# Robot car for the micro:bit

**Who it is for**
- Pupils aged 8 to 14 who learn to code by making something drive. Schools buy class sets on tight budgets, so this is a cheap product.
- 50,000 a year. We run our own assembly lines and will pay for tooling that saves handwork.

**What it does**
- Drives at 0.25 m/s or more on 4.5 V from ordinary dry cells, which pupils change without tools.
- Turns round within a 150 mm circle.
- Follows a black line 15 mm wide on white paper.
- Senses obstacles from 50 to 500 mm ahead.
- Runs for a 45-minute lesson on one set of cells.

**What it must fit**
- The micro:bit: edge 52 x 1.6 mm, 40 contacts at 1.27 mm, 3.3 V, 10 g. Pupils push it in from above with up to 40 N on its middle while the car stands on a desk.
- The HC-SR04 ultrasonic module: 45 x 20 mm, four pins at 2.54 mm, 5 V.
- Our add-on kits, which fix from below with M3 screws at six points: two pairs 50.5 mm across and 26.5 mm apart, and a third pair 54 mm across, 27.5 mm further forward. Each point carries 20 N.
- Two servos, two 5 V I2C modules and three general signals, all on 2.54 mm leads; six crocodile clips.
- Building-brick pins, 4.8 mm, in the wheels.

**Limits**
- 100 mm long, 90 mm wide and 50 mm high, without the micro:bit.
- 160 g ready to run, with cells and micro:bit.

**Classroom life**
- Hair and grit from the floor must not jam the drives.
- A wheel held fast for a minute does no harm.
- A teacher can change a failed drive with a screwdriver, without soldering.

# The design

**What hands and desks ask of it**

The car weighs little, so hands load it more than driving does. The worst case is the 40 N push on the micro:bit. I also have to turn within 150 mm, and that decides the steering first.

One motor with a steered nose wheel would save a gearmotor. With about 60 mm between axle and nose, a 35 degree lock turns the axle's middle on a radius of 60.3 / tan 35° = 86 mm, a circle of over 170 mm. Two motors that steer by their difference in speed turn the car about the middle of its axle. The furthest point from there is a front corner of the roller's bracket, at about 67 mm, so the circle is 134 mm.

The nose needs a support that can go sideways. A swivel castor has to flip at every reversal, which throws a line-follower off. A ball in a cup collects hair. I choose a plain spindle, 12.2 mm at its swollen middle, that rolls ahead and skids sideways in turns.

**The circuit board is the chassis**

The slot, ports and sensors need a board about as large as the car anyway. A moulded chassis under it would add a large mould and more screws, so I ask whether the board can carry the loads alone. The micro:bit's slot stands 26 mm ahead of the axle and the roller 60.3 mm ahead. The axle takes 40 x 34.3 / 60.3 = 22.8 N and the roller 17.2 N. At the neck behind the slot, 60 mm wide and 1.6 mm thick, the stress is 22.8 x 22.5 / (60.3 x 1.6² / 6) = 20 MPa. FR4 bears many times that.

The board is 84 x 81 mm. Its tail narrows to 57 mm between the tyres, which leaves 1.8 mm beside each. It is routed from panels. The M3 points are tinned brass solder nuts, placed and reflowed with the electronics, so they cost no handwork. A 20 N pull on the 10.1 mm² solder ring is 2 MPa.

**Motors above, sensors below**

The usual toy gearmotors weigh about 30 g each and would put the car over 160 g. N20 gearmotors, 12 x 10 x 24 mm, weigh about a third of that. At 1:150 they turn 133 rpm on 4.5 V. A tyre under 36 mm would then miss 0.25 m/s; 43.6 mm gives π x 43.6 x 133 / 60 = 304 mm/s and fits under the height limit.

With the motors under the board, its top would be 29.4 mm up. The ultrasonic module reaches 28.4 mm higher, to 57.8 mm, which is too high. With the motors on top, the board's underside is 14.2 mm above the floor, the module ends at 44.2 mm and the line sensors look down from 7.7 mm.

The motors lie tail to tail. Between their front faces are 56.2 mm, and two motors with tail boards and sockets take 54.9 mm.

Torque is ample. With cells and micro:bit the car weighs about 1.4 N. Even with all of that on two tyres at a friction of 1, a wheel slips at 0.7 N x 21.8 mm = 15 N mm, and the gearmotor is rated at 25 N mm. The driver chip limits a held motor to 0.15 V / 0.51 ohm = 0.29 A. That is 0.7 W in 8.5 ohm, against 2.4 W unlimited.

**A drive that comes off with a screwdriver**

Leads soldered to the motor would fail the teacher with a screwdriver. I make each drive a cartridge: a black ABS cover, a tray pressed on its two spigots, and a small board on the motor's tabs with a socket that plugs on a header. The 3.4 mm spigots go on into 3.5 mm holes of the chassis. Over 18 mm that play lets the case turn by 0.3 degrees. Socket and header stay 0.8 mm apart, so the case alone sets the motor's height.

The wheel overhangs on the 3 mm D-shaft. During the 40 N push each wheel takes 11.4 N, 5.3 mm from where the flat begins: 60 N mm on a section of 2.0 mm³, or 30 MPa in steel. The same force tries to lift the cover and pivots on the tray's inner edge. The two 1.7 mm screws together hold 11.4 x 30.7 / 11.6 = 30 N, or 15 N each. On π x 1.7 x 6 = 32 mm² of thread that is 0.5 MPa, and ABS shears at over 20. Each roller pin takes 8.6 N, 1.5 mm from its shoulder: 13 N mm on 1.2 mm³, or 11 MPa in acetal that yields at about 60.

The hubs are white ABS and grip the shaft with a pressed flat and three crush ribs. The natural rubber tyres are stretched 2 % over a rib on the rim, and four keys carry the torque.

**Cells and current**

Three AA cells weigh about 69 g and would bring the car to about 177 g. AAA cells weigh 35 g. I buy a stock open AAA holder with its leads and stand it on two 15 mm brass posts over the motors. Both posts are on the centreline, so a thumb at the holder's end would rock it. A fin on each cover stands 0.3 mm under the floor there and stops that. The red and black leads loop under the holder to a plug, and no wire crosses a moving joint.

With everything on at 4.5 V, the cells give 0.58 A to the motors, 0.82 A to the 5 V converter, 0.4 A to the servos and 0.04 A to the buzzer: 1.84 A behind a 2 A resettable fuse. At 3.5 V the converter takes 1.05 A and the total is 2.07 A, too much for fuse and plug, so the controller must dim the lamps as the cells tire. The I2C ports work at 5 V and the micro:bit at 3.3 V, so a transistor pair shifts the levels between them. The ultrasonic module's 5 V echo line needs a divider, which isn't in the model yet.

**Moulds and assembly**

Covers, trays and hubs run at 100,000 a year each, which repays injection moulds. They ask for walls near 1.2 mm and draft. The tyres are compression moulded. Roller and bracket are acetal, because the pins run dry and must snap in.

Both faces of the board are reflowed first, then the headers, sensors and headlights are soldered. The cartridges plug in and are screwed from below. The bracket, roller, posts, supply plug and cell holder follow. The wheels are pressed on with their tyres, and the ultrasonic module goes in last. To change a drive, the teacher takes out the cells, unscrews their holder, undoes the drive's two screws and lifts the cartridge out with its wheel.

**Against the brief**

- Size: met, 90.6 x 81 x 44.2 mm.
- Mass: met by estimate. My budget by groups is 88 g; with 10 g in reserve, the cells and the micro:bit it comes to 143 g ready to run.
- Speed: 0.30 m/s free-running at 4.5 V, a fifth over the target; under load to be tested. Tired cells at 3.5 V give about 0.24 m/s.
- Turning circle: met, 134 mm.
- 40 N push: holds by calculation in board, shaft, screws and roller pins; the gearbox bearings and the slot's solder joints are to be tested.
- Micro:bit, module, M3 points, servo, I2C and signal leads, and crocodile clips: met by the slot, socket, nuts, headers and six rear pads.
- M3 load of 20 N: met in the solder at 2 MPa, where it tears at over 20; how well the copper pads hold is to be tested.
- Brick pins: the holes narrow from 4.9 to 4.7 mm, so a pin tightens as it goes in. Grip to be tested.
- Line and obstacle sensing: to be tested, obstacles once the echo line has its divider.
- 45-minute lesson: to be tested. If AAA cells give 0.5 Ah at this drain, the average must stay under 0.67 A. Everything on would empty them in 16 minutes, so a lesson's average must be worked out first.
- Hair and grit: the case encloses the gears and leaves 0.1 mm round the bush. To be tested.
- Wheel held for a minute: 0.7 W in the motor, to be tested. The gearbox then carries 49 N mm, twice its rating; its maker must allow that, or the current limit must drop to about 0.17 A.
- Tool-free cells and a drive changed without soldering: met.
- Cost: not costed.

Some weak spots stay open. The open holder keeps the cells by spring friction and side lips, so a hard knock upside down can throw them out; it needs a strap that opens by hand. The roller's 2.3 mm pins pass a 2.0 mm throat, and both need holding to 0.05 mm, which the moulder has yet to confirm. The centre of mass is about 11 mm ahead of the axle and 28 mm up, so a start harder than 0.4 g lifts the nose for a moment; the code should ramp the power.

design.py (build123d, millimetres) builds the pieces and their assembly, and ends with product, the parts list, where each made piece names the folder of its shop programs. Its other words: bodies: what moves as one, the first standing still; joins: how the copies of a body hold; joints: a tree, each at 0 in the pose drawn; holds_by: the pair that keeps a setting, or hand, or load; stops: copies that meet at the end of a range; couples: gears, screws, belts and cables; rolls: how it runs on the floor; cables: drawn only; order: each copy with the way it comes from, and how far; show: about six seconds of the product at work; along: threaded on before the wire is fixed; yearly: how many are made in a year; spec: the ratings, loads, sizes and flows of such a product; drives: what moves each axis; tools: tool points with their payload; unit: two parts of one bought reducer or screw. Part 1 of 2:

FILE: design.py
"""V5, a two-wheeled classroom robot. The drive axle lies on y = 0, the nose points to -y, the robot's left is +x."""
import math

from build123d import *


UP = (Align.CENTER, Align.CENTER, Align.MIN)
DOWN = (Align.CENTER, Align.CENTER, Align.MAX)
DRAFT = 0.7
LEAN = math.tan(math.radians(DRAFT))
SHUT_OFF = 4  # the lean of edges at which a mould's halves shut on each other
SHUT_LEAN = math.tan(math.radians(SHUT_OFF))
PITCH = 2.54  # pin headers and their sockets
PIN, PIN_GRIP = 0.64, 0.02  # square header pin, and how much tighter its hole is

# Wheels
TYRE_D, TYRE_W, TRACK = 43.6, 9.6, 70.2
AXLE_Z = TYRE_D / 2
TREAD_BLOCKS, TREAD_DEPTH, TREAD_GROOVE, TREAD_SLANT, TREAD_SHOULDER = 36, 0.7, 0.7, 25, 1.1
TYRE_STRETCH = 0.8  # on the diameter
RIM_D, RIM_WALL, FLANGE_D, FLANGE_T = 38.4, 1.2, 39.2, 0.6
HUB_FACE = TYRE_W / 2 + FLANGE_T
BEAD_H, BEAD_W = 0.8, 1.4  # a rib round the rim lies in a groove of the tyre and holds it sideways
HUB_WEB, HUB_RIB, HUB_LIP, HUB_LEAN = 1.2, 1.2, 1.7, 0.02
HUB_RIB_TOP, HUB_CORNER, HUB_ROOT = HUB_FACE - 0.3, 0.6, 0.4  # radii: where spokes meet bosses and rim, and where all stand on the web
HUB_BOSS_D, HUB_BOSS_END, HUB_NOSE_D = 7, -5.2, 5.8
HUB_HOLE_R, BRICK_HOLE, BRICK_BOSS, SMALL_HOLE, SMALL_BOSS, FORK_ANGLE = 10.5, 4.9, 7.3, 3, 5.4, 35  # 4.9: technic brick pin
KEYS, KEY_W, KEY_L = 4, 3.7, 4
BORE_PLAY, FLAT_PRESS, CRUSH, CRUSH_R, CRUSH_FROM = 0.1, 0.03, 0.1, 0.2, -4.2  # three crush ribs grip the shaft and hold it against the bore's flat
WHEEL_TURN = (168, 0)

# N20 gearmotor
MOTOR_W, MOTOR_H, GEARBOX_L, CAN_L, CAP_L = 12, 10, 9, 13.6, 1.4
MOTOR_L = GEARBOX_L + CAN_L + CAP_L
MOTOR_X = 28.1
MOTOR_OHMS = 8.5  # at stall
SHAFT_D, SHAFT_FLAT, SHAFT_L, BUSH_D, BUSH_L = 3, 2.5, 10, 4, 1.6
FACE_HOLES, FACE_HOLE_D = 9, 1.6  # the N20's two M1.6 holes, unused here
PLATE_T, MID_PLATE_Z, MID_PLATE_T, PILLAR_D, PILLAR_AT = 0.8, -4.2, 0.6, 2, (3.7, -4.7)
GEAR_MODULE, PINION_TEETH, GEAR_TEETH, GEAR_PIN_D, GEAR_PLAY = 0.16, 8, 28, 0.6, 0.04
STAGE = GEAR_TEETH / PINION_TEETH  # four stages give 1:150
GEAR_CENTRES = GEAR_MODULE * (PINION_TEETH + GEAR_TEETH) / 2
GEAR_AT = [(GEAR_CENTRES * math.cos(math.radians(a)), GEAR_CENTRES * math.sin(math.radians(a))) for a in (30, 90, 150)]
GEAR_LAYERS = [(-7.9, 1), (-6.7, 1), (-5.5, 1), (-3.3, 2.2)]  # z and width of each mesh
CAN_WALL, ROTOR_SHAFT_D, ROTOR_D, COMMUTATOR_D = 0.4, 1, 7.4, 1.8
TAIL_BOSS_D, TAIL_BOSS_L, TAB_Y, TAB_W, TAB_T, TAB_L = 5, 0.8, 4.3, 1.1, 0.3, 2

# Motor case; its origin lies between its screws, on the board
TRAY_T, CASE_WALL, CASE_PLAY = 1, 1.2, 0.2
CASE_AXIS = TRAY_T + MOTOR_H / 2
CASE_X, CASE_SCREW_Y = 16, 9
CASE_FRONT = MOTOR_X - CASE_X
CASE_TAIL, CASE_END, CASE_W = CASE_FRONT - MOTOR_L + 0.3, CASE_FRONT + 1.3, 14.8
CASE_ROOF = TRAY_T + MOTOR_H + CASE_PLAY / 2
CASE_BOSS_D, CASE_BOSS_H, CASE_RIB, CASE_LEAD_IN = 4.4, 7.3, 1.5, 0.4
SPIGOT_D, SPIGOT_IN, SPIGOT_HOLE, TRAY_EAR_D = 3.4, 1.3, 3.5, 5.4  # the cover's bosses go on through the tray into the board, and set the axle square
TRAY_GRIP = 0.06  # the tray's holes are this much tighter than the spigots, and the cover's rim sets it square
REST_X, REST_T, REST_L, REST_GAP = 8.5, 1.2, 6, 0.3  # a fin that backs the holder's end when cells are pushed in
CASE_CORNER, CASE_END_CORNER = CASE_WALL / 2, CASE_WALL / 4  # inside radii: under the roof, and round the end wall, where the gearbox's plate leaves less room
BUSH_SLOT, TONGUE_H, TONGUE_PLAY = BUSH_D + CASE_PLAY, 3.8, 0.12  # the tray's tongue shuts the slot under the bush
BUSH_MOUTH = BUSH_SLOT + 2 * (CASE_AXIS - TRAY_T) * SHUT_LEAN
CASE_RIBS_X = (CASE_TAIL + 2.2, CASE_FRONT - GEARBOX_L - CASE_RIB / 2 - CASE_PLAY / 2)
CASE_SCREW_D, CASE_SCREW_L, CASE_SCREW_PITCH, COLLAR_D, COLLAR_T = 1.7, 8, 0.6, 4.8, 0.4

# Chassis board
BOARD_T = 1.6
BOARD_TOP = AXLE_Z - CASE_AXIS
BOARD_UNDER = BOARD_TOP - BOARD_T
REAR_Y, WING_Y, NOSE_Y, TAIL_W, WING_W, NOSE_W = 24, -23.5, -60, 57, 81, 39
CHAMFER_Y = NOSE_Y + (WING_W - NOSE_W) / 2
BOARD_CORNERS = [(TAIL_W / 2, REAR_Y, 2), (TAIL_W / 2, WING_Y, 4.5), (WING_W / 2, WING_Y, 3), (WING_W / 2, CHAMFER_Y, 4), (NOSE_W / 2, NOSE_Y, 4)]  # x, y, radius
CLIP_X, CLIP_PITCH, CLIP_Y, CLIP_HOLE = 11, 7.3, 16.4, 4  # 4 mm banana plug
CLIPS = [(side * (CLIP_X + k * CLIP_PITCH), CLIP_Y) for side in (-1, 1) for k in range(3)]
INSERTS = [(side * x, y) for x, y in ((25.25, 10), (25.25, -16.5), (27, -44)) for side in (-1, 1)]
NUT_D, NUT_SPIGOT_D, NUT_HOLE, INSERT_H, ANCHOR_H, FILM_D, FILM_T = 5.6, 4.2, 4.3, 2.5, 4, 5, 0.1
CASE_SCREWS = [(side * CASE_X, way * CASE_SCREW_Y) for side in (1, -1) for way in (1, -1)]

# Front roller and its bracket; the bracket's origin lies between its screws, under the board
ROLLER_D, ROLLER_Y, ROLLER_PIN_D, ROLLER_L, ROLLER_BODY_L, ROLLER_NECK_D = 12.2, -60.3, 2.3, 30, 22.2, 4.1
ROLLER_SWELL = [(2, 5.8), (4, 5), (6, 3.8), (8, 2.6), (9.6, 2.15)]  # distance from the middle, radius
FLUTE_X, FLUTE_RIB = 4.1, 2.4  # four flutes in each flank leave a cross of ribs
HOLLOW_X, HOLLOW_R = 1.1, 4  # the flutes go on under the tread, which is too thick to mould solid
BRACKET_Y, BRACKET_SCREW_X, BRACKET_SCREW_D, BRACKET_SCREW_L, BRACKET_SCREW_HOLE = -53.5, 8, 2.6, 8, 2.9
BRACKET_W, BRACKET_WALL, BRACKET_PLATE, BRACKET_BACK, BRACKET_CHAMFER = 27.4, 2.3, 1.5, 8.5, 4.5
BRACKET_H, ARM_H, ARM_TIP, ARM_TIP_H, BRACKET_BOSS_D, BRACKET_RIB = 8.4, 10.4, -12.1, 7.2, 6, 1.4
SEAT_D, SEAT_THROAT = 2.6, 2  # the pins snap in from below
SEAT_AT = (ROLLER_Y - BRACKET_Y, ROLLER_D / 2 - BOARD_UNDER)
BRACKET_SCREWS = [(side * BRACKET_SCREW_X, BRACKET_Y) for side in (1, -1)]

# Stock holder for three AAA cells (IEC R03, 10.5 x 44.5), sold with its contacts and leads; its origin is the middle of its underside
HOLDER_L, HOLDER_W, HOLDER_H, HOLDER_Y = 53, 37.4, 12.6, -2
HOLDER_FLOOR, HOLDER_END, HOLDER_SIDE, HOLDER_FOOT = 1.3, 1.5, 1.25, 0.7
BAY, CELL_Z = 12, 6.7
LIP_R, LIP_ANGLE, LIP_FROM, LIP_TO, NOTCH_Z = 3, 70, 8.6, 22.6, 8.5
DIVIDER_T, DIVIDER_FROM, DIVIDER_KNEE, DIVIDER_LOW, DIVIDER_HIGH, LINK_GAP = 1.1, 3, 14, 4.3, 8.8, 2.3
EYELET_HOLE, EYELET_RECESS_D, EYELET_SEAT = 2.6, 6.5, 26
EJECTOR_X, EJECTOR_D, RELIEF = 18.2, 6, 0.15
HOLDER_WINDOWS = [(23.45, BAY, 2.3, 8), (-23.45, -BAY, 2.3, 8), (22.2, -BAY / 2, 4.8, 5.4)]  # x, y, length, width
POST_L, POST_AF, POST_STUD = 15, 4.7, 5
POSTS = [(0, HOLDER_Y + way * BAY) for way in (1, -1)]
HOLDER_Z = BOARD_TOP + POST_L + HOLDER_FOOT
FLAT_HEAD_D, FLAT_HEAD_LAND, FLAT_SCREW_L = 5.4, 0.2, 6
FLAT_HEAD_Z = HOLDER_FLOOR - RELIEF  # the heads stay clear of the cells
CONTACT_X = HOLDER_L / 2 - HOLDER_END + 0.04  # where the wire eyes bear on the end walls
WIRE_D, EYE_R, EYE_ANGLE, EYE_TAIL = 0.6, 1.6, 270, 3
COIL_BASE_R, LINK_BASE_R, COIL_TIP_R, COIL_PITCH, COIL_HALF_TURNS = 3.6, 4.2, 2.8, 2.3, 8
LINK_SLANT = math.degrees(math.asin((LINK_BASE_R - EYE_R) / BAY))
EYELET_D, EYELET_BORE, EYELET_HEAD_D, EYELET_HEAD_H, PETALS, PETAL_W, STAR_D = 2.5, 1.9, 4.4, 0.8, 6, 1.1, 5.6
EYELET_ROUND, EYELET_WEB = 0.6, 0.5
EYELET_GRIP = EYELET_SEAT - CONTACT_X + WIRE_D

# Motor tail board
TAIL_T, TAIL_BELOW, TAIL_TAB_HOLE = 1, 2.2, 1.3
SOCKET_H, SOCKET_T, SOCKET_BEND, STRIP_H, HEADER_PIN_L, HEADER_TAIL = 8.5, PITCH - 0.1, 1.7, 2.5, 11.5, 3  # stock 2.54 sockets and headers
PLUG_GAP = 0.8  # between the motor's socket and its header, so that the case alone sets the motor's height
MOTOR_SOCKET_X, MOTOR_SOCKET_Z = MOTOR_X - MOTOR_L - TAIL_T - SOCKET_T / 2, BOARD_TOP + STRIP_H + PLUG_GAP + SOCKET_H
TAIL_PIN_Y = MOTOR_SOCKET_Z + SOCKET_BEND - AXLE_Z  # the socket's solder tails stand free above the cover
TAIL_ABOVE = TAIL_PIN_Y + 1.4

# Parts on the board; each has its origin on the board's face
PIN_HOLE, LEAD_HOLE = 1, 0.8
SLOT_Y, SLOT_L, SLOT_W, SLOT_H, SLOT_PEG_X, SLOT_PEG_Y, SLOT_PEG_D, SLOT_PEG_IN = -26, 57, 6, 10.4, 27.1, 0.6, 1.2, 4
CARD_W, CARD_GAP, CARD_DEPTH, SLOT_CONTACTS, SLOT_PITCH, CONTACT_W = 52.2, 1.8, 8, 40, 1.27, 0.5  # micro:bit edge, 1.6 thick
CARD_Y, CARD_T, CONTACT_T, CONTACT_PRESS = 0.3, 1.6, 0.3, 0.3  # the card bends each contact back by 0.3
CONTACTS_X = [(k - (SLOT_CONTACTS - 1) / 2) * SLOT_PITCH for k in range(SLOT_CONTACTS)]
HEADER_Y = -26.2
PORTS = {"pins": (-35.6, 3, ("Green", "Red", "Black")), "i2c": (31.3, 2, ("Green", "Blue", "Black", "Red")), "servo": (36.9, 2, ("Green", "Red", "Black"))}  # x, ways, rows
SONAR_SOCKET_Y, SLEEVE, SLEEVE_H = -34.65, 1.3, 7
LAMP_X, LAMP_Y, LAMP_D, LAMP_L, LAMP_FLANGE_D, LAMP_AXIS, LAMP_BACK, LAMP_PITCH, LEAD = 16, -46.7, 8, 11, 9.2, 4.8, 1.5, 2, 0.5
LINE_Y, LINE_PITCH, LINE_W, LINE_L, LINE_H, LINE_EYES = -41.3, 10.4, 4.9, 6.4, 6.5, 2.8
GLOWS = [(20.4, -53.8, 45), (24.7, 1, 0), (-24.7, 1, 0), (-20.4, -53.8, -45)]  # x, y, turn
GLOW, GLOW_H, GLOW_LEGS = 5, 1.6, (1.65, 2.45)
SWITCH_Y, SWITCH_L, SWITCH_W, SWITCH_H, SWITCH_PITCH, SWITCH_LUG_X, KNOB, SWITCH_TRAVEL = 18.7, 8.6, 4.4, 4.7, 2, 4.1, 2, 2
MUTE_AT, MUTE_W, MUTE_L, MUTE_H, MUTE_LEGS, MUTE_TRAVEL = (-11.7, -26.2), 2.9, 6.2, 2.5, 4.3, 1
BUZZER_AT, BUZZER_D, BUZZER_H, BUZZER_TABS = (-19.2, -26.2), 9.4, 5, 4.7
KEY_Y, TACT_L, TACT_W, TACT_H, TACT_LEGS = -48.6, 4.2, 3.3, 1.6, (2.3, 1.1)
RECEIVER_Y, RECEIVER_W, RECEIVER_L, RECEIVER_H, RECEIVER_PITCH = -56.1, 4, 5, 2.2, 2.54
USB_AT, USB_TURN, USB_W, USB_L, USB_H, USB_WALL = (-34.2, -39.8), -45, 8.94, 7.3, 3.26, 0.3  # USB Type-C receptacle
USB_TAILS, USB_TAIL_PITCH, USB_TAIL_L = 12, 0.55, 0.8
USB_LEGS, USB_LEG_X, USB_PEGS = [(3.13, 1.7), (-1.05, 1.2)], 4.32, (2.89, 2.6)  # y and length of each slot
SUPPLY_AT, SUPPLY_L, SUPPLY_W, SUPPLY_H, PLUG_L, PLUG_W, PLUG_H, SUPPLY_PITCH = (-15.8, -19.5), 8, 5, 6, 4.8, 3.4, 6.8, 2  # JST PH

# HC-SR04 ultrasonic module; its origin is the middle of its board's back
SONAR_L, SONAR_H, SONAR_T, SONAR_CAN_X, SONAR_CAN_D, SONAR_CAN_L, SONAR_MOUTH_D = 45, 20, 1.2, 13, 16, 12, 12.8
SONAR_PIN_Z, SONAR_PIN_BACK, SONAR_PIN_L = -8.6, 2.6, 7
SONAR_AT = (0, SONAR_SOCKET_Y - PITCH / 2 - SONAR_PIN_BACK, BOARD_TOP + SOCKET_H + PITCH / 2 - SONAR_PIN_Z)
SONAR_CHIPS = [(18.1, 6.3, 0), (0, 3.5, 0), (-18.2, 1, 90)]  # x, z, turn
SONAR_PASSIVES = [(-18, 8.6), (-7.7, 8.4), (7.6, 8.4), (9.8, 6.4), (-10, 2), (8, 1), (17.5, -3), (-8, -4)]  # x, z
SONAR_CAN_LEADS, SONAR_CRYSTAL_Z, SONAR_CRYSTAL_LEADS = 10, 7.3, 4.9


def row(count, pitch):
    return [(k - (count - 1) / 2) * pitch for k in range(count)]


def corners(x, y):
    return [(sx * x, sy * y) for sx in (-1, 1) for sy in (-1, 1)]


def port_pins(port):
    x, ways, rows = PORTS[port]
    return [(x + dx, HEADER_Y - k * PITCH) for k in range(len(rows)) for dx in row(ways, PITCH)]


HEADER_PINS = [at for port in PORTS for at in port_pins(port)]
SONAR_SOCKET_PINS = [(x, SONAR_SOCKET_Y + y) for y in row(2, PITCH) for x in row(4, PITCH)]
MOTOR_PINS = [(side * MOTOR_SOCKET_X, y) for side in (1, -1) for y in row(2, PITCH)]
LAMP_PINS = [(side * LAMP_X + x, LAMP_Y) for side in (1, -1) for x in row(4, LAMP_PITCH)]
LINE_PINS = [(x + dx, LINE_Y + dy) for x in row(3, LINE_PITCH) for dx, dy in corners(PITCH / 2, LINE_EYES / 2)]
SWITCH_PINS = [(x, SWITCH_Y) for x in row(3, SWITCH_PITCH)]
SWITCH_LUGS = [(x, SWITCH_Y) for x in row(2, 2 * SWITCH_LUG_X)]
SLOT_PEGS = [(x, SLOT_Y + SLOT_PEG_Y) for x in row(2, 2 * SLOT_PEG_X)]
BIG_HOLE = 1.4


# ---------------------------------------------------------------- boards

def board_outline():
    points = BOARD_CORNERS + [(-x, y, r) for x, y, r in reversed(BOARD_CORNERS)]
    with BuildSketch() as outline:
        Polygon(*[(x, y) for x, y, _ in reversed(points)], align=None)
        for x, y, radius in points:
            fillet(outline.vertices().sort_by_distance((x, y, 0))[0], radius)
    return outline.sketch


def make_chassis_board():
    holes = [(CLIPS, CLIP_HOLE), (INSERTS + POSTS, NUT_HOLE), (CASE_SCREWS, SPIGOT_HOLE), (BRACKET_SCREWS, BRACKET_SCREW_HOLE),
             (HEADER_PINS + SONAR_SOCKET_PINS + MOTOR_PINS, PIN_HOLE), (LAMP_PINS + LINE_PINS + SWITCH_PINS, LEAD_HOLE), (SWITCH_LUGS + SLOT_PEGS, BIG_HOLE)]
    outline = board_outline()
    with BuildPart() as board:
        with BuildSketch():
            add(outline)
            for places, d in holes:
                with Locations(*places):
                    Circle(d / 2, mode=Mode.SUBTRACT)
            with Locations(Location(USB_AT, USB_TURN)):
                for y, length in USB_LEGS:
                    with Locations((-USB_LEG_X, y), (USB_LEG_X, y)):
                        SlotOverall(length, 2 * USB_WALL, rotation=90, mode=Mode.SUBTRACT)
                with Locations((-USB_PEGS[0], USB_PEGS[1]), USB_PEGS):
                    Circle(0.325, mode=Mode.SUBTRACT)
        extrude(amount=BOARD_T)
    return board.part


def make_tail_board():
    with BuildPart() as board:
        with BuildSketch():
            with Locations((0, (TAIL_ABOVE - TAIL_BELOW) / 2)):
                RectangleRounded(MOTOR_W, TAIL_ABOVE + TAIL_BELOW, 1)
            with Locations((0, -TAIL_BELOW)):
                SlotCenterToCenter(2 * TAIL_BELOW, TAIL_BOSS_D + CASE_PLAY, rotation=90, mode=Mode.SUBTRACT)
            with GridLocations(2 * TAB_Y, 0, 2, 1):
                Circle(TAIL_TAB_HOLE / 2, mode=Mode.SUBTRACT)
            with Locations(*[(x, TAIL_PIN_Y) for x in row(2, PITCH)]):
                Circle(PIN_HOLE / 2, mode=Mode.SUBTRACT)
        extrude(amount=TAIL_T)
    return board.part


# ---------------------------------------------------------------- wheels and roller

def make_hub():
    rim, half, web, bead = RIM_D / 2, TYRE_W / 2, HUB_WEB / 2, BEAD_W / 2
    rise = HUB_FACE - web
    with BuildPart() as hub:
        with BuildSketch(Plane.XZ) as section:
            Polygon((0, HUB_BOSS_END), (HUB_BOSS_D / 2 - half * HUB_LEAN, HUB_BOSS_END), (HUB_BOSS_D / 2, -web), (rim - RIM_WALL - 0.1, -web), (rim - RIM_WALL, -half),
                    (rim - 0.4, -half), (rim - half * LEAN, -half + 0.5), (rim, -bead), (rim + BEAD_H - 0.1, -bead), (rim + BEAD_H, bead - 0.1), (rim, bead),
                    (rim, half), (FLANGE_D / 2, half), (FLANGE_D / 2 - 0.2, HUB_FACE), (rim - HUB_LIP + 0.3, HUB_FACE),
                    (rim - HUB_LIP + 0.1, HUB_FACE - 0.2), (rim - HUB_LIP, web), (HUB_NOSE_D / 2, web), (HUB_NOSE_D / 2 - rise * HUB_LEAN, HUB_FACE), (0, HUB_FACE), align=None)
            fillet(section.vertices().filter_by(lambda v: -HUB_WEB < v.Y < 0 and v.X < rim - 1), HUB_ROOT)
        revolve(axis=Axis.Z)
        # six spokes: three run through a brick pin boss to the rim, three fork at a small boss
        with BuildSketch(Plane.XY.offset(web)):
            with PolarLocations(0, 3):
                Rectangle(rim - RIM_WALL + 0.2, HUB_RIB, align=(Align.MIN, Align.CENTER))
            with PolarLocations(0, 3, 60):
                Rectangle(HUB_HOLE_R, HUB_RIB, align=(Align.MIN, Align.CENTER))
        extrude(amount=HUB_RIB_TOP - web, taper=DRAFT)
        for way in (1, -1):
            with BuildSketch(Plane.XY.offset(web)):
                with PolarLocations(HUB_HOLE_R, 3, 60):
                    with Locations(Rot(0, 0, way * FORK_ANGLE)):
                        Rectangle(8.8, HUB_RIB, align=(Align.MIN, Align.CENTER))
            extrude(amount=HUB_RIB_TOP - web, taper=DRAFT)
        for start, boss, hole in ((0, BRICK_BOSS, BRICK_HOLE), (60, SMALL_BOSS, SMALL_HOLE)):
            with Locations((0, 0, web)), PolarLocations(HUB_HOLE_R, 3, start):
                Cone(boss / 2, boss / 2 - rise * HUB_LEAN, rise, align=UP)
            with Locations((0, 0, -web)), PolarLocations(HUB_HOLE_R, 3, start):
                Cone(hole / 2 - HUB_FACE * HUB_LEAN, hole / 2, HUB_FACE + web, align=UP, mode=Mode.SUBTRACT)
        # the pockets between the spokes: round corners, then round floors
        fillet(hub.edges().filter_by(lambda e: math.isclose(abs((e @ 1 - e @ 0).Z), HUB_RIB_TOP - web, abs_tol=0.01)), HUB_CORNER)
        fillet([edge for floor in hub.faces().filter_by(Plane.XY).filter_by_position(Axis.Z, 0, HUB_WEB) for edge in floor.edges()], HUB_ROOT)
        # notches for the tyre's keys
        with BuildSketch(Plane.XY.offset(-half)):
            with PolarLocations(rim - RIM_WALL / 2, KEYS):
                Rectangle(3 * RIM_WALL, KEY_W)
        extrude(amount=KEY_L, taper=DRAFT, mode=Mode.SUBTRACT)
        # D-bore: the flat carries the torque, the ribs hold the wheel on
        with BuildSketch(Plane.XY.offset(HUB_BOSS_END)):
            Circle((SHAFT_D + BORE_PLAY) / 2)
            with Locations((SHAFT_FLAT - SHAFT_D / 2 - FLAT_PRESS, 0)):
                Rectangle(SHAFT_D, SHAFT_D, align=(Align.MIN, Align.CENTER), mode=Mode.SUBTRACT)
        extrude(amount=HUB_FACE - HUB_BOSS_END, mode=Mode.SUBTRACT)
        with BuildSketch(Plane.XY.offset(CRUSH_FROM)):
            with PolarLocations(SHAFT_D / 2 - CRUSH + CRUSH_R, 3, 90, 270):
                Circle(CRUSH_R)
        extrude(amount=web - CRUSH_FROM)
        with Locations((0, 0, HUB_BOSS_END)):
            Cone(SHAFT_D / 2 + 0.3, SHAFT_D / 2 - 0.6, 0.9, align=UP, mode=Mode.SUBTRACT)
    return hub.part


def make_tyre():
    inner, outer, half = (RIM_D - TYRE_STRETCH) / 2, TYRE_D / 2, TYRE_W / 2
    with BuildPart() as tyre:
        with BuildSketch(Plane.XZ) as section:
            with Locations((inner, 0)):
                Rectangle(outer - inner, TYRE_W, align=(Align.MIN, Align.CENTER))
            fillet(section.vertices().group_by(Axis.X)[-1], TREAD_SHOULDER)
            with Locations((outer, 0)):
                Rectangle(2 * TREAD_DEPTH + 0.1, TREAD_GROOVE, mode=Mode.SUBTRACT)
            with Locations((inner, 0)):
                Rectangle(2 * BEAD_H, BEAD_W + 0.2, mode=Mode.SUBTRACT)
        revolve(axis=Axis.Z)
        # two rows of slanted grooves, half a block apart
        for way, start in ((1, 0), (-1, 180 / TREAD_BLOCKS)):
            with PolarLocations(outer, TREAD_BLOCKS, start), Locations(Location((0, 0, way * (half + 0.4) / 2), (way * TREAD_SLANT, 0, 0))):
                Box(2 * TREAD_DEPTH - 0.1, TREAD_GROOVE, (half + 0.4) / math.cos(math.radians(TREAD_SLANT)), mode=Mode.SUBTRACT)
        with BuildSketch(Plane.XY.offset(-half)):
            with PolarLocations(RIM_D / 2, KEYS):
                Rectangle(2 * RIM_WALL, KEY_W - 0.2)
        extrude(amount=KEY_L - 0.1)
    return tyre.part


def make_roller():
    end, neck, pin, tip = ROLLER_BODY_L / 2, ROLLER_NECK_D / 2, ROLLER_PIN_D / 2, ROLLER_L / 2
    swell = [(-end, neck), *[(-x, r) for x, r in reversed(ROLLER_SWELL)], (0, ROLLER_D / 2), *ROLLER_SWELL, (end, neck)]
    with BuildPart() as flutes:
        with BuildSketch():
            Polygon((HOLLOW_X, neck + 0.2), (end, neck + 0.05), (end, ROLLER_D / 2), (FLUTE_X, ROLLER_D / 2), (FLUTE_X, HOLLOW_R), (HOLLOW_X, HOLLOW_R - 0.1), align=None)
        revolve(axis=Axis.X)
        with BuildSketch(Plane.YZ.offset(HOLLOW_X)):
            Rectangle(ROLLER_D + 1, FLUTE_RIB)
            Rectangle(FLUTE_RIB, ROLLER_D + 1)
        extrude(amount=end, taper=DRAFT, mode=Mode.SUBTRACT)
        mirror(about=Plane.YZ)
    with BuildPart() as roller:
        with BuildSketch() as section:
            with BuildLine():
                Spline(*swell, tangents=[(1, 0), (1, 0)])
                Polyline((end, neck), (end, pin), (tip, pin - 0.04), (tip, 0), (-tip, 0), (-tip, pin - 0.04), (-end, pin), (-end, neck))
            make_face()
            fillet(section.vertices().filter_by(lambda v: abs(v.X) > end + 1 and v.Y > 0), 0.4)
        revolve(axis=Axis.X)
        add(flutes.part, mode=Mode.SUBTRACT)
    return roller.part


def bracket_side():
    """From the side: the arms reach forward and down to the roller's seats."""
    with BuildSketch(Plane.YZ) as side:
        Polygon((BRACKET_BACK + 1, 0), (NOSE_Y - BRACKET_Y, 0), (ARM_TIP, -ARM_TIP_H), (ARM_TIP + 1, -ARM_H), (SEAT_AT[0] + 3.4, -ARM_H),
                (0, -BRACKET_H), (BRACKET_BACK + 1, -BRACKET_H), align=None)
        fillet(side.vertices().filter_by(lambda v: v.X < -1 and v.Y < -1), 1.6)
    return side.sketch


def make_bracket():
    side, throat = bracket_side(), SEAT_THROAT / 2
    with BuildPart() as bracket:
        with BuildSketch() as plan:
            with Locations((0, BRACKET_BACK)):
                Rectangle(BRACKET_W, BRACKET_BACK - ARM_TIP + 1, align=(Align.CENTER, Align.MAX))
            chamfer(plan.vertices().group_by(Axis.Y)[-1], BRACKET_CHAMFER)
        extrude(amount=-ARM_H - 1, taper=DRAFT)
        fillet(bracket.edges().filter_by(lambda e: e.center().Y > 0 and -ARM_H < e.center().Z < -1), 2.5)
        with BuildSketch(Plane.XY.offset(-ARM_H - 1)) as room:
            with Locations((0, BRACKET_BACK - BRACKET_WALL)):
                Rectangle(BRACKET_W - 2 * BRACKET_WALL, BRACKET_W, align=(Align.CENTER, Align.MAX))
            chamfer(room.vertices().group_by(Axis.Y)[-1], BRACKET_CHAMFER - 1.2)
        extrude(amount=ARM_H + 1 - BRACKET_PLATE, taper=DRAFT, mode=Mode.SUBTRACT)
        extrude(side, amount=BRACKET_W, both=True, mode=Mode.INTERSECT)
        with BuildSketch(Plane.YZ):
            with Locations(SEAT_AT):
                Circle(SEAT_D / 2)
                Polygon((-throat, 0), (-throat, -1.2), (-throat - 0.6, -2.4), (throat + 0.6, -2.4), (throat, -1.2), (throat, 0), align=None)
        extrude(amount=BRACKET_W, both=True, mode=Mode.SUBTRACT)
        with Locations((0, 0, -BRACKET_PLATE)):
            with GridLocations(2 * BRACKET_SCREW_X, 0, 2, 1):
                Cone(BRACKET_BOSS_D / 2 - 0.1, BRACKET_BOSS_D / 2, BRACKET_H - BRACKET_PLATE, align=DOWN)
            with Locations((0, 1.5)):
                Cone(1.6, 1.7, RELIEF, align=DOWN)
        with BuildSketch(Plane.XY.offset(-BRACKET_PLATE)):
            with Locations(*[(x, 4.6) for x in row(2, 2 * BRACKET_SCREW_X)]):
                Rectangle(BRACKET_RIB, 4.8)
            with GridLocations(BRACKET_W - 2 * BRACKET_WALL - 0.6, 0, 2, 1):
                Rectangle(2, BRACKET_RIB)
        extrude(amount=BRACKET_PLATE - BRACKET_H, taper=DRAFT)
        with GridLocations(2 * BRACKET_SCREW_X, 0, 2, 1):
            CounterSinkHole(0.4 * BRACKET_SCREW_D, BRACKET_SCREW_D / 2 + 0.1, BRACKET_SCREW_L - BOARD_T + 0.6, 90)
    return bracket.part


# ---------------------------------------------------------------- motor case

def case_plan():
    with BuildSketch() as plan:
        with Locations((CASE_TAIL, 0)):
            Rectangle(CASE_END - CASE_TAIL, CASE_W, align=(Align.MIN, Align.CENTER))
    return plan.sketch


def cover_shell():
    """The cover's outer body, solid. Its open tail leans in."""
    plan = Plane.XY.offset(TRAY_T) * case_plan()
    with BuildPart() as shell:
        extrude(plan, amount=CASE_ROOF + CASE_WALL - TRAY_T, taper=DRAFT)
        split(bisect_by=Plane((CASE_TAIL, 0, TRAY_T), z_dir=(1, 0, -SHUT_LEAN)))
        fillet(shell.edges().filter_by(Axis.X).group_by(Axis.Z)[-1], CASE_CORNER + CASE_WALL)
        with Locations((0, 0, TRAY_T)), GridLocations(0, 2 * CASE_SCREW_Y, 1, 2):
            Cone(CASE_BOSS_D / 2, CASE_BOSS_D / 2 - CASE_BOSS_H * LEAN, CASE_BOSS_H, align=UP)
    return shell.part


def case_ribs(root, height):
    """From the side: two ribs cradle the can, and the front one traps the gearbox against the end wall. Each tip has a lead-in."""
    with BuildSketch(Plane.XZ) as ribs:
        with Locations(*[Location((x, root), 0 if height > 0 else 180) for x in CASE_RIBS_X]):
            foot, knee = CASE_RIB / 2, abs(height) - 2 * CASE_LEAD_IN
            Polygon((-foot, 0), (foot, 0), (foot - knee * LEAN, knee), (foot - 0.25, abs(height)), (0.25 - foot, abs(height)), (knee * LEAN - foot, knee), align=None)
    return ribs.sketch


def motor_pocket():
    """The room in the cover, with round corners and a lead-in at its mouth."""
    front, width = CASE_FRONT + MOTOR_H * LEAN + CASE_PLAY / 2, MOTOR_W + CASE_PLAY + 2 * MOTOR_H * LEAN
    with BuildPart() as pocket:
        with BuildSketch(Plane.XY.offset(TRAY_T)):
            with Locations((front, 0)):
                Rectangle(MOTOR_L + 2, width, align=(Align.MAX, Align.CENTER))
        extrude(amount=CASE_ROOF - TRAY_T, taper=DRAFT)
        fillet(pocket.edges().filter_by(Axis.X).group_by(Axis.Z)[-1], CASE_CORNER)
        fillet(pocket.faces().sort_by(Axis.X)[-1].edges().sort_by(Axis.Z)[1:], CASE_END_CORNER)
        with BuildSketch(Plane.XY.offset(TRAY_T)):
            with Locations((front + CASE_LEAD_IN, 0)):
                RectangleRounded(MOTOR_L + 2, width + 2 * CASE_LEAD_IN, CASE_END_CORNER + CASE_LEAD_IN, align=(Align.MAX, Align.CENTER))
        extrude(amount=2 * CASE_LEAD_IN, taper=30)
    return pocket.part


def bush_slot(length):
    """Through the cover's end wall: an arch over the bush, which flares toward the rim."""
    with BuildPart() as slot:
        with BuildSketch(Plane.YZ.offset(CASE_FRONT - 1)):
            with Locations((0, CASE_AXIS)):
                Circle(BUSH_SLOT / 2)
                Trapezoid(BUSH_SLOT + 2 * CASE_AXIS * SHUT_LEAN, CASE_AXIS, 90 - SHUT_OFF, align=(Align.CENTER, Align.MAX))
        extrude(amount=length)
    return slot.part


def make_motor_cover():
    shell, pocket, slot, ribs = cover_shell(), motor_pocket(), bush_slot(3), case_ribs(CASE_ROOF, -3)
    with BuildPart() as cover:
        add(shell)
        add([pocket, slot], mode=Mode.SUBTRACT)
        with BuildSketch(Plane.XY.offset(CASE_ROOF + CASE_WALL)):
            with Locations((REST_X, 0)):
                Rectangle(REST_T, REST_L)
        extrude(amount=HOLDER_Z - REST_GAP - BOARD_TOP - CASE_ROOF - CASE_WALL, taper=DRAFT)
        extrude(ribs, amount=(MOTOR_W + 1) / 2, both=True)
        with BuildSketch(Plane.YZ.offset(CASE_TAIL)):
            with Locations((0, CASE_AXIS)):
                Circle((MOTOR_W + CASE_PLAY) / 2)
                Rectangle(2 * MOTOR_W, MOTOR_H + CASE_PLAY, mode=Mode.INTERSECT)
        extrude(amount=MOTOR_L - GEARBOX_L + 1, mode=Mode.SUBTRACT)
        with Locations((0, 0, -SPIGOT_IN)), GridLocations(0, 2 * CASE_SCREW_Y, 1, 2):
            Cylinder(SPIGOT_D / 2, SPIGOT_IN + TRAY_T, align=UP)
        chamfer(cover.edges().group_by(Axis.Z)[0], 0.3)
        with Locations(Location((0, 0, -SPIGOT_IN), (180, 0, 0))), GridLocations(0, 2 * CASE_SCREW_Y, 1, 2):
            CounterSinkHole(0.4 * CASE_SCREW_D, CASE_SCREW_D / 2 + 0.1, CASE_SCREW_L - BOARD_T + SPIGOT_IN + 0.6, 90)
    return cover.part


def make_motor_tray():
    # pressed on the cover's spigots, it shuts the motor in, so that the drive is fitted and changed as one unit
    plan, ribs = case_plan(), case_ribs(TRAY_T, 2.4)
    with BuildPart() as tray:
        with BuildSketch():
            add(plan)
            SlotOverall(2 * CASE_SCREW_Y + TRAY_EAR_D, TRAY_EAR_D, rotation=90)
            with GridLocations(0, 2 * CASE_SCREW_Y, 1, 2):
                Circle((SPIGOT_D - TRAY_GRIP) / 2, mode=Mode.SUBTRACT)
        extrude(amount=TRAY_T)
        extrude(ribs, amount=(MOTOR_W + CASE_PLAY) / 2, both=True)
        for z in (0, TONGUE_H):
            with BuildSketch(Plane.XY.offset(TRAY_T + z)):
                with Locations((CASE_END - z * LEAN, 0)):
                    Rectangle(CASE_END - CASE_FRONT - CASE_PLAY - 2 * z * LEAN, BUSH_MOUTH - TONGUE_PLAY - 2 * z * SHUT_LEAN, align=(Align.MAX, Align.CENTER))
        loft(ruled=True)
        with BuildSketch(Plane.YZ.offset(CASE_TAIL)):
            with Locations((0, CASE_AXIS)):
                Circle((MOTOR_W + CASE_PLAY) / 2)
                Rectangle(2 * MOTOR_W, MOTOR_H, mode=Mode.INTERSECT)
        extrude(amount=MOTOR_L - GEARBOX_L + 1, mode=Mode.SUBTRACT)
        with Locations((CASE_END, 0, CASE_AXIS)):
            Cylinder(BUSH_SLOT / 2, 3, rotation=(0, 90, 0), mode=Mode.SUBTRACT)
    return tray.part


# ---------------------------------------------------------------- cell holder (bought)

def holder_section(inset, floor, lip):
    """Across the bays: a drafted wall that curls in at the top. With lip, the room inside, which opens where the lips end."""
    knee, radius = HOLDER_H - LIP_R, LIP_R - inset
    centre = HOLDER_W / 2 - knee * LEAN - LIP_R
    foot = centre + radius + (knee - floor) * LEAN * (-1 if lip else 1)
    with BuildSketch(Plane.YZ) as section:
        with BuildLine():
            curl = CenterArc((centre, knee), radius, 0, LIP_ANGLE if lip else 90)
            Polyline((0, floor), (foot, floor), curl @ 0)
            if lip:
                tip = PolarLine(curl @ 1, 2 * inset, LIP_ANGLE)
                Polyline(tip @ 1, (0, (tip @ 1).Y), (0, floor))
            else:
                Polyline(curl @ 1, (0, HOLDER_H), (0, floor))
        make_face()
        mirror(about=Plane.YZ)
    return section.sketch


EYELETS = [(1, BAY), (1, 0), (1, -BAY), (-1, 0), (-1, -BAY)]  # end wall, bay


def make_cell_holder():
    inner = HOLDER_L / 2 - HOLDER_END
    outside, inside = holder_section(0, 0, False), holder_section(HOLDER_SIDE - 2 * (HOLDER_H - LIP_R) * LEAN, HOLDER_FLOOR, True)
    with BuildPart() as room:
        extrude(inside, amount=HOLDER_L / 2, both=True)
        with BuildSketch(Plane.XZ):
            Polygon((-inner, 0), (inner, 0), (inner + 2 * HOLDER_H * LEAN, 2 * HOLDER_H), (-inner - 2 * HOLDER_H * LEAN, 2 * HOLDER_H), align=None)
        extrude(amount=HOLDER_W, both=True, mode=Mode.INTERSECT)
    with BuildPart() as dividers:
        with BuildSketch(Plane.YZ):
            with GridLocations(BAY, 0, 2, 1):
                Trapezoid(DIVIDER_T, HOLDER_H, 90 - DRAFT, align=(Align.CENTER, Align.MIN))
        extrude(amount=inner + 0.5, both=True)
        with BuildSketch(Plane.XZ):
            Polygon((DIVIDER_FROM, HOLDER_FLOOR), (inner + 0.5, HOLDER_FLOOR), (inner + 0.5, DIVIDER_HIGH), (DIVIDER_KNEE, DIVIDER_LOW), (DIVIDER_FROM + 0.1, DIVIDER_LOW), align=None)
            mirror(about=Plane.YZ)
        extrude(amount=BAY, both=True, mode=Mode.INTERSECT)
        # the link spring's wire passes the rear divider
        with BuildSketch(Plane.XY.offset(HOLDER_H)):
            with Locations((-inner, BAY / 2)):
                Rectangle(2 * LINK_GAP, BAY / 2)
        extrude(amount=-HOLDER_H, taper=DRAFT, mode=Mode.SUBTRACT)
    with BuildPart() as holder:
        extrude(outside, amount=HOLDER_L / 2, both=True)
        with BuildSketch(Plane.XZ):
            Trapezoid(HOLDER_L, HOLDER_H + 1, 90 - DRAFT, align=(Align.CENTER, Align.MIN))
        extrude(amount=HOLDER_W, both=True, mode=Mode.INTERSECT)
        add(room.part, mode=Mode.SUBTRACT)
        # finger notches, and slits that free the lips from the end walls
        with BuildSketch(Plane.XZ) as notches:
            top = HOLDER_H + 1
            Polygon((-LIP_FROM + 0.3, NOTCH_Z), (LIP_FROM - 0.3, NOTCH_Z), (LIP_FROM + 1, top), (-LIP_FROM - 1, top), align=None)
            Polygon((LIP_TO, NOTCH_Z), (inner + NOTCH_Z * LEAN, NOTCH_Z), (inner + top * LEAN, top), (LIP_TO - 0.1, top), align=None)
            mirror(about=Plane.YZ)
            fillet(notches.vertices().group_by(Axis.Y)[0], 0.9)
        extrude(amount=HOLDER_W, both=True, mode=Mode.SUBTRACT)
        with BuildSketch():
            for x, y, length, width in HOLDER_WINDOWS:
                with Locations((x, y)):
                    Rectangle(length, width)
        extrude(amount=HOLDER_FLOOR, mode=Mode.SUBTRACT)
        add(dividers.part)
        # a cell's shape sunk in each bay, between two round pads
        with BuildSketch(Plane.XY.offset(HOLDER_FLOOR)):
            for y, plus in ((BAY, 1), (0, -1), (-BAY, 1)):
                with Locations((0, y)):
                    Rectangle(21, 3.4)
                with Locations((-plus * 0.75, y)):
                    Rectangle(19.5, 6)
                with Locations((plus * EJECTOR_X, y), (-plus * EJECTOR_X, y)):
                    Circle(EJECTOR_D / 2)
        extrude(amount=-RELIEF, mode=Mode.SUBTRACT)
        with GridLocations(0, 2 * BAY, 1, 2):
            Cone(3.2, 3.6, HOLDER_FOOT, align=DOWN)
            with Locations((0, 0, FLAT_HEAD_Z - FLAT_HEAD_LAND)):
                CounterSinkHole(1.6, FLAT_HEAD_D / 2, HOLDER_H, 90)
        for end, y in EYELETS:
            with Locations(Location((end * EYELET_SEAT, y, CELL_Z), (0, end * 90, 0))):
                Cone(EYELET_RECESS_D / 2, EYELET_RECESS_D / 2 + 0.1, 1, align=UP, mode=Mode.SUBTRACT)
                Cylinder(EYELET_HOLE / 2, EYELET_SEAT - inner + 0.05, align=DOWN, mode=Mode.SUBTRACT)
    return holder.part


def coil(base):
    """Half a turn flat on the wall, a cone, and a closed last turn: (angle, radius, pitch) of each bend."""
    cone = [(180, round(base + (COIL_TIP_R - base) * (k + 1) / COIL_HALF_TURNS, 2), COIL_PITCH) for k in range(COIL_HALF_TURNS)]
    return [(180, base, 0), *cone, (240, COIL_TIP_R, WIRE_D / 2)]


# Wire forms begin with an eye round the origin. A plain number is a straight length.
# The springs stand free in the empty holder; a cell squeezes one by 4.6 to 5.8 mm, at 4 to 7 N
EYE = [(EYE_ANGLE // 2, EYE_R, 0)] * 2
CELL_SPRING = [*EYE, (180, (EYE_R + COIL_BASE_R) / 2, 0), *coil(COIL_BASE_R)]
LINK_SPRING = [*EYE, round(BAY * math.cos(math.radians(LINK_SLANT)), 2), *coil(LINK_BASE_R)]


def wire_form(moves):
    here, heading, points = Vector(EYE_R, 0, WIRE_D / 2), 90, []
    for move in moves:
        if isinstance(move, tuple):
            angle, radius, pitch = move
            centre = here + Vector(0, radius).rotate(Axis.Z, heading)
            *run, here = [centre + Vector(0, -radius, pitch * a / 360).rotate(Axis.Z, heading + a) for a in range(0, angle + 1, 15)]
            heading += angle
        else:
            *run, here = [here + Vector(move * k / 16, 0).rotate(Axis.Z, heading) for k in range(17)]
        points += run
    with BuildPart() as wire:
        with BuildLine():
            path = Spline(*points, here)
        with BuildSketch(Plane(path @ 0, z_dir=path % 0)):
            Circle(WIRE_D / 2)
        sweep()
    return wire.part


def make_cell_spring():
    return wire_form(CELL_SPRING)


def make_link_spring():
    return wire_form(LINK_SPRING)


def make_terminal_eye():
    with BuildPart() as wire:
        with BuildLine(Plane.XY.offset(WIRE_D / 2)):
            eye = CenterArc((0, 0), EYE_R, 0, EYE_ANGLE)
            PolarLine(eye @ 1, EYE_TAIL, EYE_ANGLE + 90)
        with BuildSketch(Plane((EYE_R, 0, WIRE_D / 2), z_dir=(0, 1, 0))):
            Circle(WIRE_D / 2)
        sweep()
    return wire.part


def make_eyelet():
    """Head on z = 0, shank toward -z, its hollow end split into a star."""
    wall = (EYELET_D - EYELET_BORE) / 2
    with BuildPart() as eyelet:
        Cylinder(EYELET_HEAD_D / 2, EYELET_HEAD_H, align=UP)
        fillet(eyelet.edges().sort_by(Axis.Z)[-1], EYELET_ROUND)
        Cylinder(EYELET_D / 2, EYELET_GRIP + wall, align=DOWN)
        with Locations((0, 0, EYELET_WEB - EYELET_GRIP)):
            Cylinder(EYELET_BORE / 2, EYELET_GRIP, align=DOWN, mode=Mode.SUBTRACT)
        with BuildSketch(Plane.XY.offset(-EYELET_GRIP)):
            with PolarLocations(0, PETALS // 2, angular_range=180):
                SlotOverall(STAR_D, PETAL_W)
            Circle(EYELET_BORE / 2, mode=Mode.SUBTRACT)
        extrude(amount=-wall)
    return eyelet.part


# ---------------------------------------------------------------- fasteners

def cross_recess(top, across):
    with BuildPart() as recess:
        with Locations((0, 0, top)):
            Cone(across / 6, across / 2, across / 2, align=DOWN)
        with BuildSketch(Plane.XY.offset(top)):
            Rectangle(across, across / 4.5)
            Rectangle(across / 4.5, across)
        extrude(amount=-across, mode=Mode.INTERSECT)
    return recess.part


def tapping_screw(d, length):
    head, high = 1.9 * d, 0.83 * d
    recess = cross_recess(high, 0.62 * head)
    with BuildPart() as screw:
        Cylinder(head / 2, high, align=UP)
        fillet(screw.edges().sort_by(Axis.Z)[-1], 0.5 * high)
        Cylinder(d / 2, length - 0.8 * d, align=DOWN)
        with Locations((0, 0, -length)):
            Cone(0.1 * d, d / 2, 0.8 * d, align=UP)
        add(recess, mode=Mode.SUBTRACT)
    return screw.part


def make_motor_screw():
    plain = tapping_screw(CASE_SCREW_D, CASE_SCREW_L)
    with BuildPart() as screw:
        add(plain)
        Cylinder(COLLAR_D / 2, COLLAR_T, align=UP)
    return screw.part


def make_bracket_screw():
    return tapping_screw(BRACKET_SCREW_D, BRACKET_SCREW_L)


def make_holder_screw():
    recess = cross_recess(0, 3.2)
    with BuildPart() as screw:
        with BuildSketch(Plane.XZ):
            Polygon((0, 0), (0, -FLAT_SCREW_L), (1.2, -FLAT_SCREW_L), (1.5, 0.3 - FLAT_SCREW_L), (1.5, 1.5 - FLAT_HEAD_LAND - FLAT_HEAD_D / 2),
                    (FLAT_HEAD_D / 2, -FLAT_HEAD_LAND), (FLAT_HEAD_D / 2, 0), align=None)
        revolve(axis=Axis.Z)
        add(recess, mode=Mode.SUBTRACT)
    return screw.part


def make_post():
    with BuildPart() as post:
        with BuildSketch():
            RegularPolygon(POST_AF / 2, 6, major_radius=False)
        extrude(amount=POST_L)
        Cylinder(1.5, POST_STUD, align=DOWN)
        chamfer(post.edges().sort_by(Axis.Z)[0], 0.3)
        with Locations((0, 0, POST_L)):
            Hole(1.5, POST_STUD)
    return post.part


def solder_nut(height):
    with BuildPart() as nut:
        Cylinder(NUT_D / 2, height, align=UP)
        Cylinder(NUT_SPIGOT_D / 2, BOARD_T, align=DOWN)
        chamfer(nut.edges().filter_by(GeomType.CIRCLE).group_by(Axis.Z)[0] + nut.edges().filter_by(GeomType.CIRCLE).group_by(Axis.Z)[-1], 0.2)
        Hole(1.5)
    return nut.part


def make_insert():
    return solder_nut(INSERT_H)

def make_anchor():
    return solder_nut(ANCHOR_H)


def nut_film(height):
    with BuildPart() as film:
        with Locations((0, 0, height)):
            Cylinder(FILM_D / 2, FILM_T, align=UP)
    return film.part


def make_insert_film():
    return nut_film(INSERT_H)


def make_anchor_film():
    return nut_film(ANCHOR_H)



def can_section(inset):
    with BuildSketch() as section:
        Circle(MOTOR_W / 2 - inset)
        Rectangle(MOTOR_H - 2 * inset, MOTOR_W, mode=Mode.INTERSECT)
    return section.sketch


def make_gearbox_frame():
    pillars = [PILLAR_AT, (-PILLAR_AT[0], -PILLAR_AT[1])]
    with BuildPart() as frame:
        for z, thick in ((-GEARBOX_L, PLATE_T), (MID_PLATE_Z, MID_PLATE_T), (-PLATE_T, PLATE_T)):
            with BuildSketch(Plane.XY.offset(z)):
                RectangleRounded(MOTOR_H, MOTOR_W, 0.8)
            extrude(amount=thick)
        Cylinder(BUSH_D / 2, BUSH_L, align=UP)
        with Locations((*GEAR_AT[2], MID_PLATE_Z)):
            Cylinder(1, MID_PLATE_T, align=UP, mode=Mode.SUBTRACT)
        with Locations(*pillars):
            Cylinder(PILLAR_D / 2, GEARBOX_L, align=DOWN)
        with Locations(*GEAR_AT):
            Cylinder(GEAR_PIN_D / 2, GEARBOX_L, align=DOWN)
        with Locations((0, 0, BUSH_L)):
            Hole((SHAFT_D + GEAR_PLAY) / 2, BUSH_L + PLATE_T)
        Hole((1.4 + GEAR_PLAY) / 2)
        with GridLocations(0, FACE_HOLES, 1, 2):
            Hole(FACE_HOLE_D / 2, PLATE_T)
    return frame.part


def cluster(stage):
    (gear_z, gear_w), (pinion_z, pinion_w) = GEAR_LAYERS[stage:stage + 2]
    low, high = PLATE_T - GEARBOX_L, -PLATE_T if stage == 2 else MID_PLATE_Z
    with BuildPart() as gear:
        for z, width, d in ((low + GEAR_PLAY, high - low - 2 * GEAR_PLAY, 1), (gear_z, gear_w, GEAR_MODULE * GEAR_TEETH - GEAR_PLAY), (pinion_z, pinion_w, GEAR_MODULE * PINION_TEETH - GEAR_PLAY)):
            with Locations((0, 0, z)):
                Cylinder(d / 2, width, align=UP)
        Hole((GEAR_PIN_D + GEAR_PLAY) / 2, 2 * GEARBOX_L)
    return gear.part


def make_first_gear():
    return cluster(0)


def make_second_gear():
    return cluster(1)


def make_third_gear():
    return cluster(2)


def make_output_shaft():
    gear_z, gear_w = GEAR_LAYERS[-1]
    with BuildPart() as shaft:
        with Locations((0, 0, SHAFT_L)):
            Cylinder(SHAFT_D / 2, SHAFT_L - MID_PLATE_Z - MID_PLATE_T - GEAR_PLAY, align=DOWN)
        chamfer(shaft.edges().sort_by(Axis.Z)[-1], 0.3)
        with Locations((0, 0, gear_z)):
            Cylinder((GEAR_MODULE * GEAR_TEETH - GEAR_PLAY) / 2, -gear_z - PLATE_T - GEAR_PLAY, align=UP)
        with Locations((0, 0, MID_PLATE_Z)):
            Cylinder(0.7, 1, align=UP)
        with Locations((SHAFT_FLAT - SHAFT_D / 2, 0, BUSH_L + 0.1)):
            Box(SHAFT_D, SHAFT_D, SHAFT_L, align=(Align.MIN, Align.CENTER, Align.MIN), mode=Mode.SUBTRACT)
    return shaft.part


def make_motor_can():
    outside, inside = Pos(0, 0, -GEARBOX_L) * can_section(0), Pos(0, 0, -GEARBOX_L - 2 * CAN_WALL) * can_section(CAN_WALL)
    with BuildPart() as can:
        extrude(outside, amount=-CAN_L)
        extrude(inside, amount=-CAN_L, mode=Mode.SUBTRACT)
        # dents that hold the magnets
        for way in (1, -1):
            with BuildSketch(Plane.YZ.offset(way * MOTOR_H / 2)):
                with Locations(*[(y, -GEARBOX_L - 5.5) for y in row(2, 3.8)]):
                    SlotOverall(4.2, 0.7, rotation=90)
            extrude(amount=-way * RELIEF, mode=Mode.SUBTRACT)
        Hole((ROTOR_SHAFT_D + GEAR_PLAY) / 2, 2 * MOTOR_L)
    return can.part


def make_motor_magnet():
    with BuildPart() as magnet:
        with BuildSketch(Plane.XY.offset(-GEARBOX_L - 1.5)):
            Circle(MOTOR_W / 2 - CAN_WALL)
            Circle(ROTOR_D / 2 + 0.2, mode=Mode.SUBTRACT)
            Rectangle(6.8, MOTOR_W, align=(Align.CENTER, Align.MIN), mode=Mode.INTERSECT)
        extrude(amount=-8.5)
    return magnet.part


def make_motor_cap():
    section = Pos(0, 0, -MOTOR_L) * can_section(0)
    with BuildPart() as cap:
        extrude(section, amount=CAP_L)
        with Locations((0, 0, -MOTOR_L)):
            Cylinder(TAIL_BOSS_D / 2, TAIL_BOSS_L, align=DOWN)
            with GridLocations(0, 2 * TAB_Y, 1, 2):
                Box(TAB_T, TAB_W, CAP_L, align=UP, mode=Mode.SUBTRACT)
        Hole((ROTOR_SHAFT_D + GEAR_PLAY) / 2, 2 * MOTOR_L)
    return cap.part


def make_motor_brush():
    touch = COMMUTATOR_D / 2 + 0.01
    with BuildPart() as brush:
        with Locations((0, TAB_Y, -MOTOR_L - TAB_L)):
            Box(TAB_T, TAB_W, TAB_L + CAP_L + 1.6, align=UP)
        with BuildSketch(Plane.XY.offset(-MOTOR_L + CAP_L + 0.8)):
            Polygon((0, TAB_Y), (touch, 1), (touch, -0.8), (touch + 0.15, -0.8), (touch + 0.15, 1), (0.15, TAB_Y), align=None)
        extrude(amount=0.8)
    return brush.part


def make_motor_rotor():
    pinion_z, pinion_w = GEAR_LAYERS[0]
    stack = -GEARBOX_L - 2.8
    with BuildPart() as rotor:
        with BuildSketch(Plane.XY.offset(stack)):
            Circle(ROTOR_D / 2)
            with PolarLocations(ROTOR_D / 2, 3):
                Rectangle(4, 1, mode=Mode.SUBTRACT)
        extrude(amount=-6)
        with BuildSketch(Plane.XY.offset(stack + 1)):
            with PolarLocations(1.9, 3, 60):
                RectangleRounded(2, 2.8, 0.6)
        extrude(amount=-8)
        with Locations((0, 0, pinion_z + pinion_w)):
            Cylinder(ROTOR_SHAFT_D / 2, MOTOR_L + pinion_z + pinion_w + 0.5, align=DOWN)
            Cylinder((GEAR_MODULE * PINION_TEETH - GEAR_PLAY) / 2, pinion_w, align=DOWN)
        with Locations((0, 0, -MOTOR_L + CAP_L + GEAR_PLAY)):
            Cylinder(COMMUTATOR_D / 2, CAN_L - 2 * CAN_WALL - 2 * GEAR_PLAY, align=UP)
    return rotor.part


# ---------------------------------------------------------------- connectors (bought)

def contact_section():
    """A solder tail, and a beam that leans into the card's way, free from its foot up. Its tip stays in the groove."""
    beam = [(-1.5, CONTACT_T), (CARD_Y + CARD_GAP / 2 - CARD_T + CONTACT_PRESS, 6.9), (-0.8, 8.2)]
    with BuildSketch(Plane.YZ) as section:
        Polygon((-4, 0), (-1.5, 0), *beam, *[(y - CONTACT_T, z) for y, z in reversed(beam)], (-4, CONTACT_T), align=None)
    return section.sketch


def make_edge_slot():
    with BuildPart() as slot:
        with BuildSketch():
            RectangleRounded(SLOT_L, SLOT_W, 1.6)
        extrude(amount=SLOT_H)
        with Locations((0, CARD_Y, SLOT_H)):
            Box(CARD_W, CARD_GAP, CARD_DEPTH, align=DOWN, mode=Mode.SUBTRACT)
        chamfer(slot.faces().sort_by(Axis.Z)[-1].inner_wires()[0].edges(), 0.5)
        with BuildSketch(Plane.YZ.offset(-CONTACT_W / 2), mode=Mode.PRIVATE) as groove:
            Polygon((-SLOT_W / 2, 0), (-0.4, 0), (-0.4, 9), (-1.8, 9), (-1.8, 0.3), (-SLOT_W / 2, 0.3), align=None)
        with Locations(*[(x, 0) for x in CONTACTS_X]):
            add(extrude(groove.sketch, amount=CONTACT_W, mode=Mode.PRIVATE), mode=Mode.SUBTRACT)
        with Locations((-SLOT_PEG_X, SLOT_PEG_Y), (SLOT_PEG_X, SLOT_PEG_Y)):
            Cylinder(SLOT_PEG_D / 2, SLOT_PEG_IN, align=UP, mode=Mode.SUBTRACT)
    return slot.part


def make_slot_peg():
    with BuildPart() as peg:
        with Locations((0, 0, SLOT_PEG_IN)):
            Cylinder(SLOT_PEG_D / 2, SLOT_PEG_IN + BOARD_T + 0.8, align=DOWN)
        chamfer(peg.edges().sort_by(Axis.Z)[0], 0.2)
    return peg.part


def make_slot_contact():
    section = contact_section()
    with BuildPart() as contact:
        extrude(section, amount=CONTACT_W / 2, both=True)
    return contact.part


def strip(ways, height=STRIP_H):
    with BuildPart() as body:
        with BuildSketch() as cell:
            Rectangle(PITCH, PITCH - 0.04)
            chamfer(cell.vertices(), 0.45)
            Rectangle(PIN - PIN_GRIP, PIN - PIN_GRIP, mode=Mode.SUBTRACT)
        one = extrude(amount=height, mode=Mode.PRIVATE)
        with GridLocations(PITCH, 0, ways, 1):
            add(one)
    return body.part


def make_strip_2():
    return strip(2)


def make_strip_3():
    return strip(3)


def make_header_pin():
    with BuildPart() as pin:
        with Locations((0, 0, -HEADER_TAIL)):
            Box(PIN, PIN, HEADER_PIN_L, align=UP)
        chamfer(pin.edges().group_by(Axis.Z)[0] + pin.edges().group_by(Axis.Z)[-1], 0.18)
    return pin.part


def bent_pin(leg, drop, side=PIN):
    """A pin that runs from y = -leg to the origin, and from there down."""
    with BuildPart() as pin:
        with BuildSketch(Plane.YZ) as section:
            Polygon((-leg, side / 2), (-leg, -side / 2), (-side / 2, -side / 2), (-side / 2, -drop), (side / 2, -drop), (side / 2, side / 2), align=None)
            fillet(section.vertices().sort_by_distance((side, side, 0))[0], side)
        extrude(amount=side / 2, both=True)
        chamfer(pin.edges().group_by(Axis.Z)[0], 0.15)
    return pin.part


def socket(columns, rows):
    with BuildPart() as body:
        Box(columns * PITCH + 0.3, (rows - 1) * PITCH + SOCKET_T, SOCKET_H, align=UP)
        with GridLocations(PITCH, PITCH, columns, rows):
            Box(SLEEVE, SLEEVE, SLEEVE_H, align=UP, mode=Mode.SUBTRACT)
            Box(1, 1, SOCKET_H, align=UP, mode=Mode.SUBTRACT)
        with BuildSketch(Plane.XY.offset(SOCKET_H)):
            with GridLocations(PITCH, PITCH, columns, rows):
                Rectangle(1.8, 1.8)
        extrude(amount=-0.6, taper=35, mode=Mode.SUBTRACT)
    return body.part


def make_sonar_socket():
    return socket(4, 2)


def make_motor_socket():
    return socket(2, 1)


def sleeve_on(tail):
    with BuildPart() as contact:
        Box(SLEEVE, SLEEVE, SLEEVE_H, align=UP)
        with Locations((0, 0, 0.8)):
            Box(PIN - PIN_GRIP, PIN - PIN_GRIP, SLEEVE_H, align=UP, mode=Mode.SUBTRACT)
        add(tail)
    return contact.part


def make_socket_contact():
    return sleeve_on(Box(PIN, PIN, HEADER_TAIL, align=DOWN))


def make_angled_contact():
    return sleeve_on(Location((0, 0, -SOCKET_BEND), (-90, 0, 0)) * bent_pin(SOCKET_BEND, SOCKET_T / 2 + HEADER_TAIL))


def make_usb_shell():
    with BuildPart() as shell:
        with BuildSketch(Plane.XZ):
            with Locations((0, USB_H / 2)):
                RectangleRounded(USB_W, USB_H, 1.4)
                RectangleRounded(USB_W - 2 * USB_WALL, USB_H - 2 * USB_WALL, 1.4 - USB_WALL, mode=Mode.SUBTRACT)
        extrude(amount=USB_L / 2, both=True)
        for y, length in USB_LEGS:
            with Locations((-USB_LEG_X, y, USB_H / 2), (USB_LEG_X, y, USB_H / 2)):
                Box(USB_WALL, length - 0.7, USB_H / 2 + 1.2, align=DOWN)
        with Locations((-1.8, 2, USB_H), (1.8, 2, USB_H)):
            Box(1, 1.4, RELIEF, align=DOWN, mode=Mode.SUBTRACT)
    return shell.part


def make_usb_tongue():
    with BuildPart() as tongue:
        with BuildSketch(Plane.XZ.offset(-USB_L / 2)):
            with Locations((0, USB_H / 2)):
                RectangleRounded(USB_W - 2 * USB_WALL, USB_H - 2 * USB_WALL, 1.4 - USB_WALL)
        extrude(amount=1.1)
        with Locations((0, USB_L / 2, USB_H / 2)):
            Box(6.7, 5.6, 0.7, align=(Align.CENTER, Align.MAX, Align.CENTER))
    return tongue.part
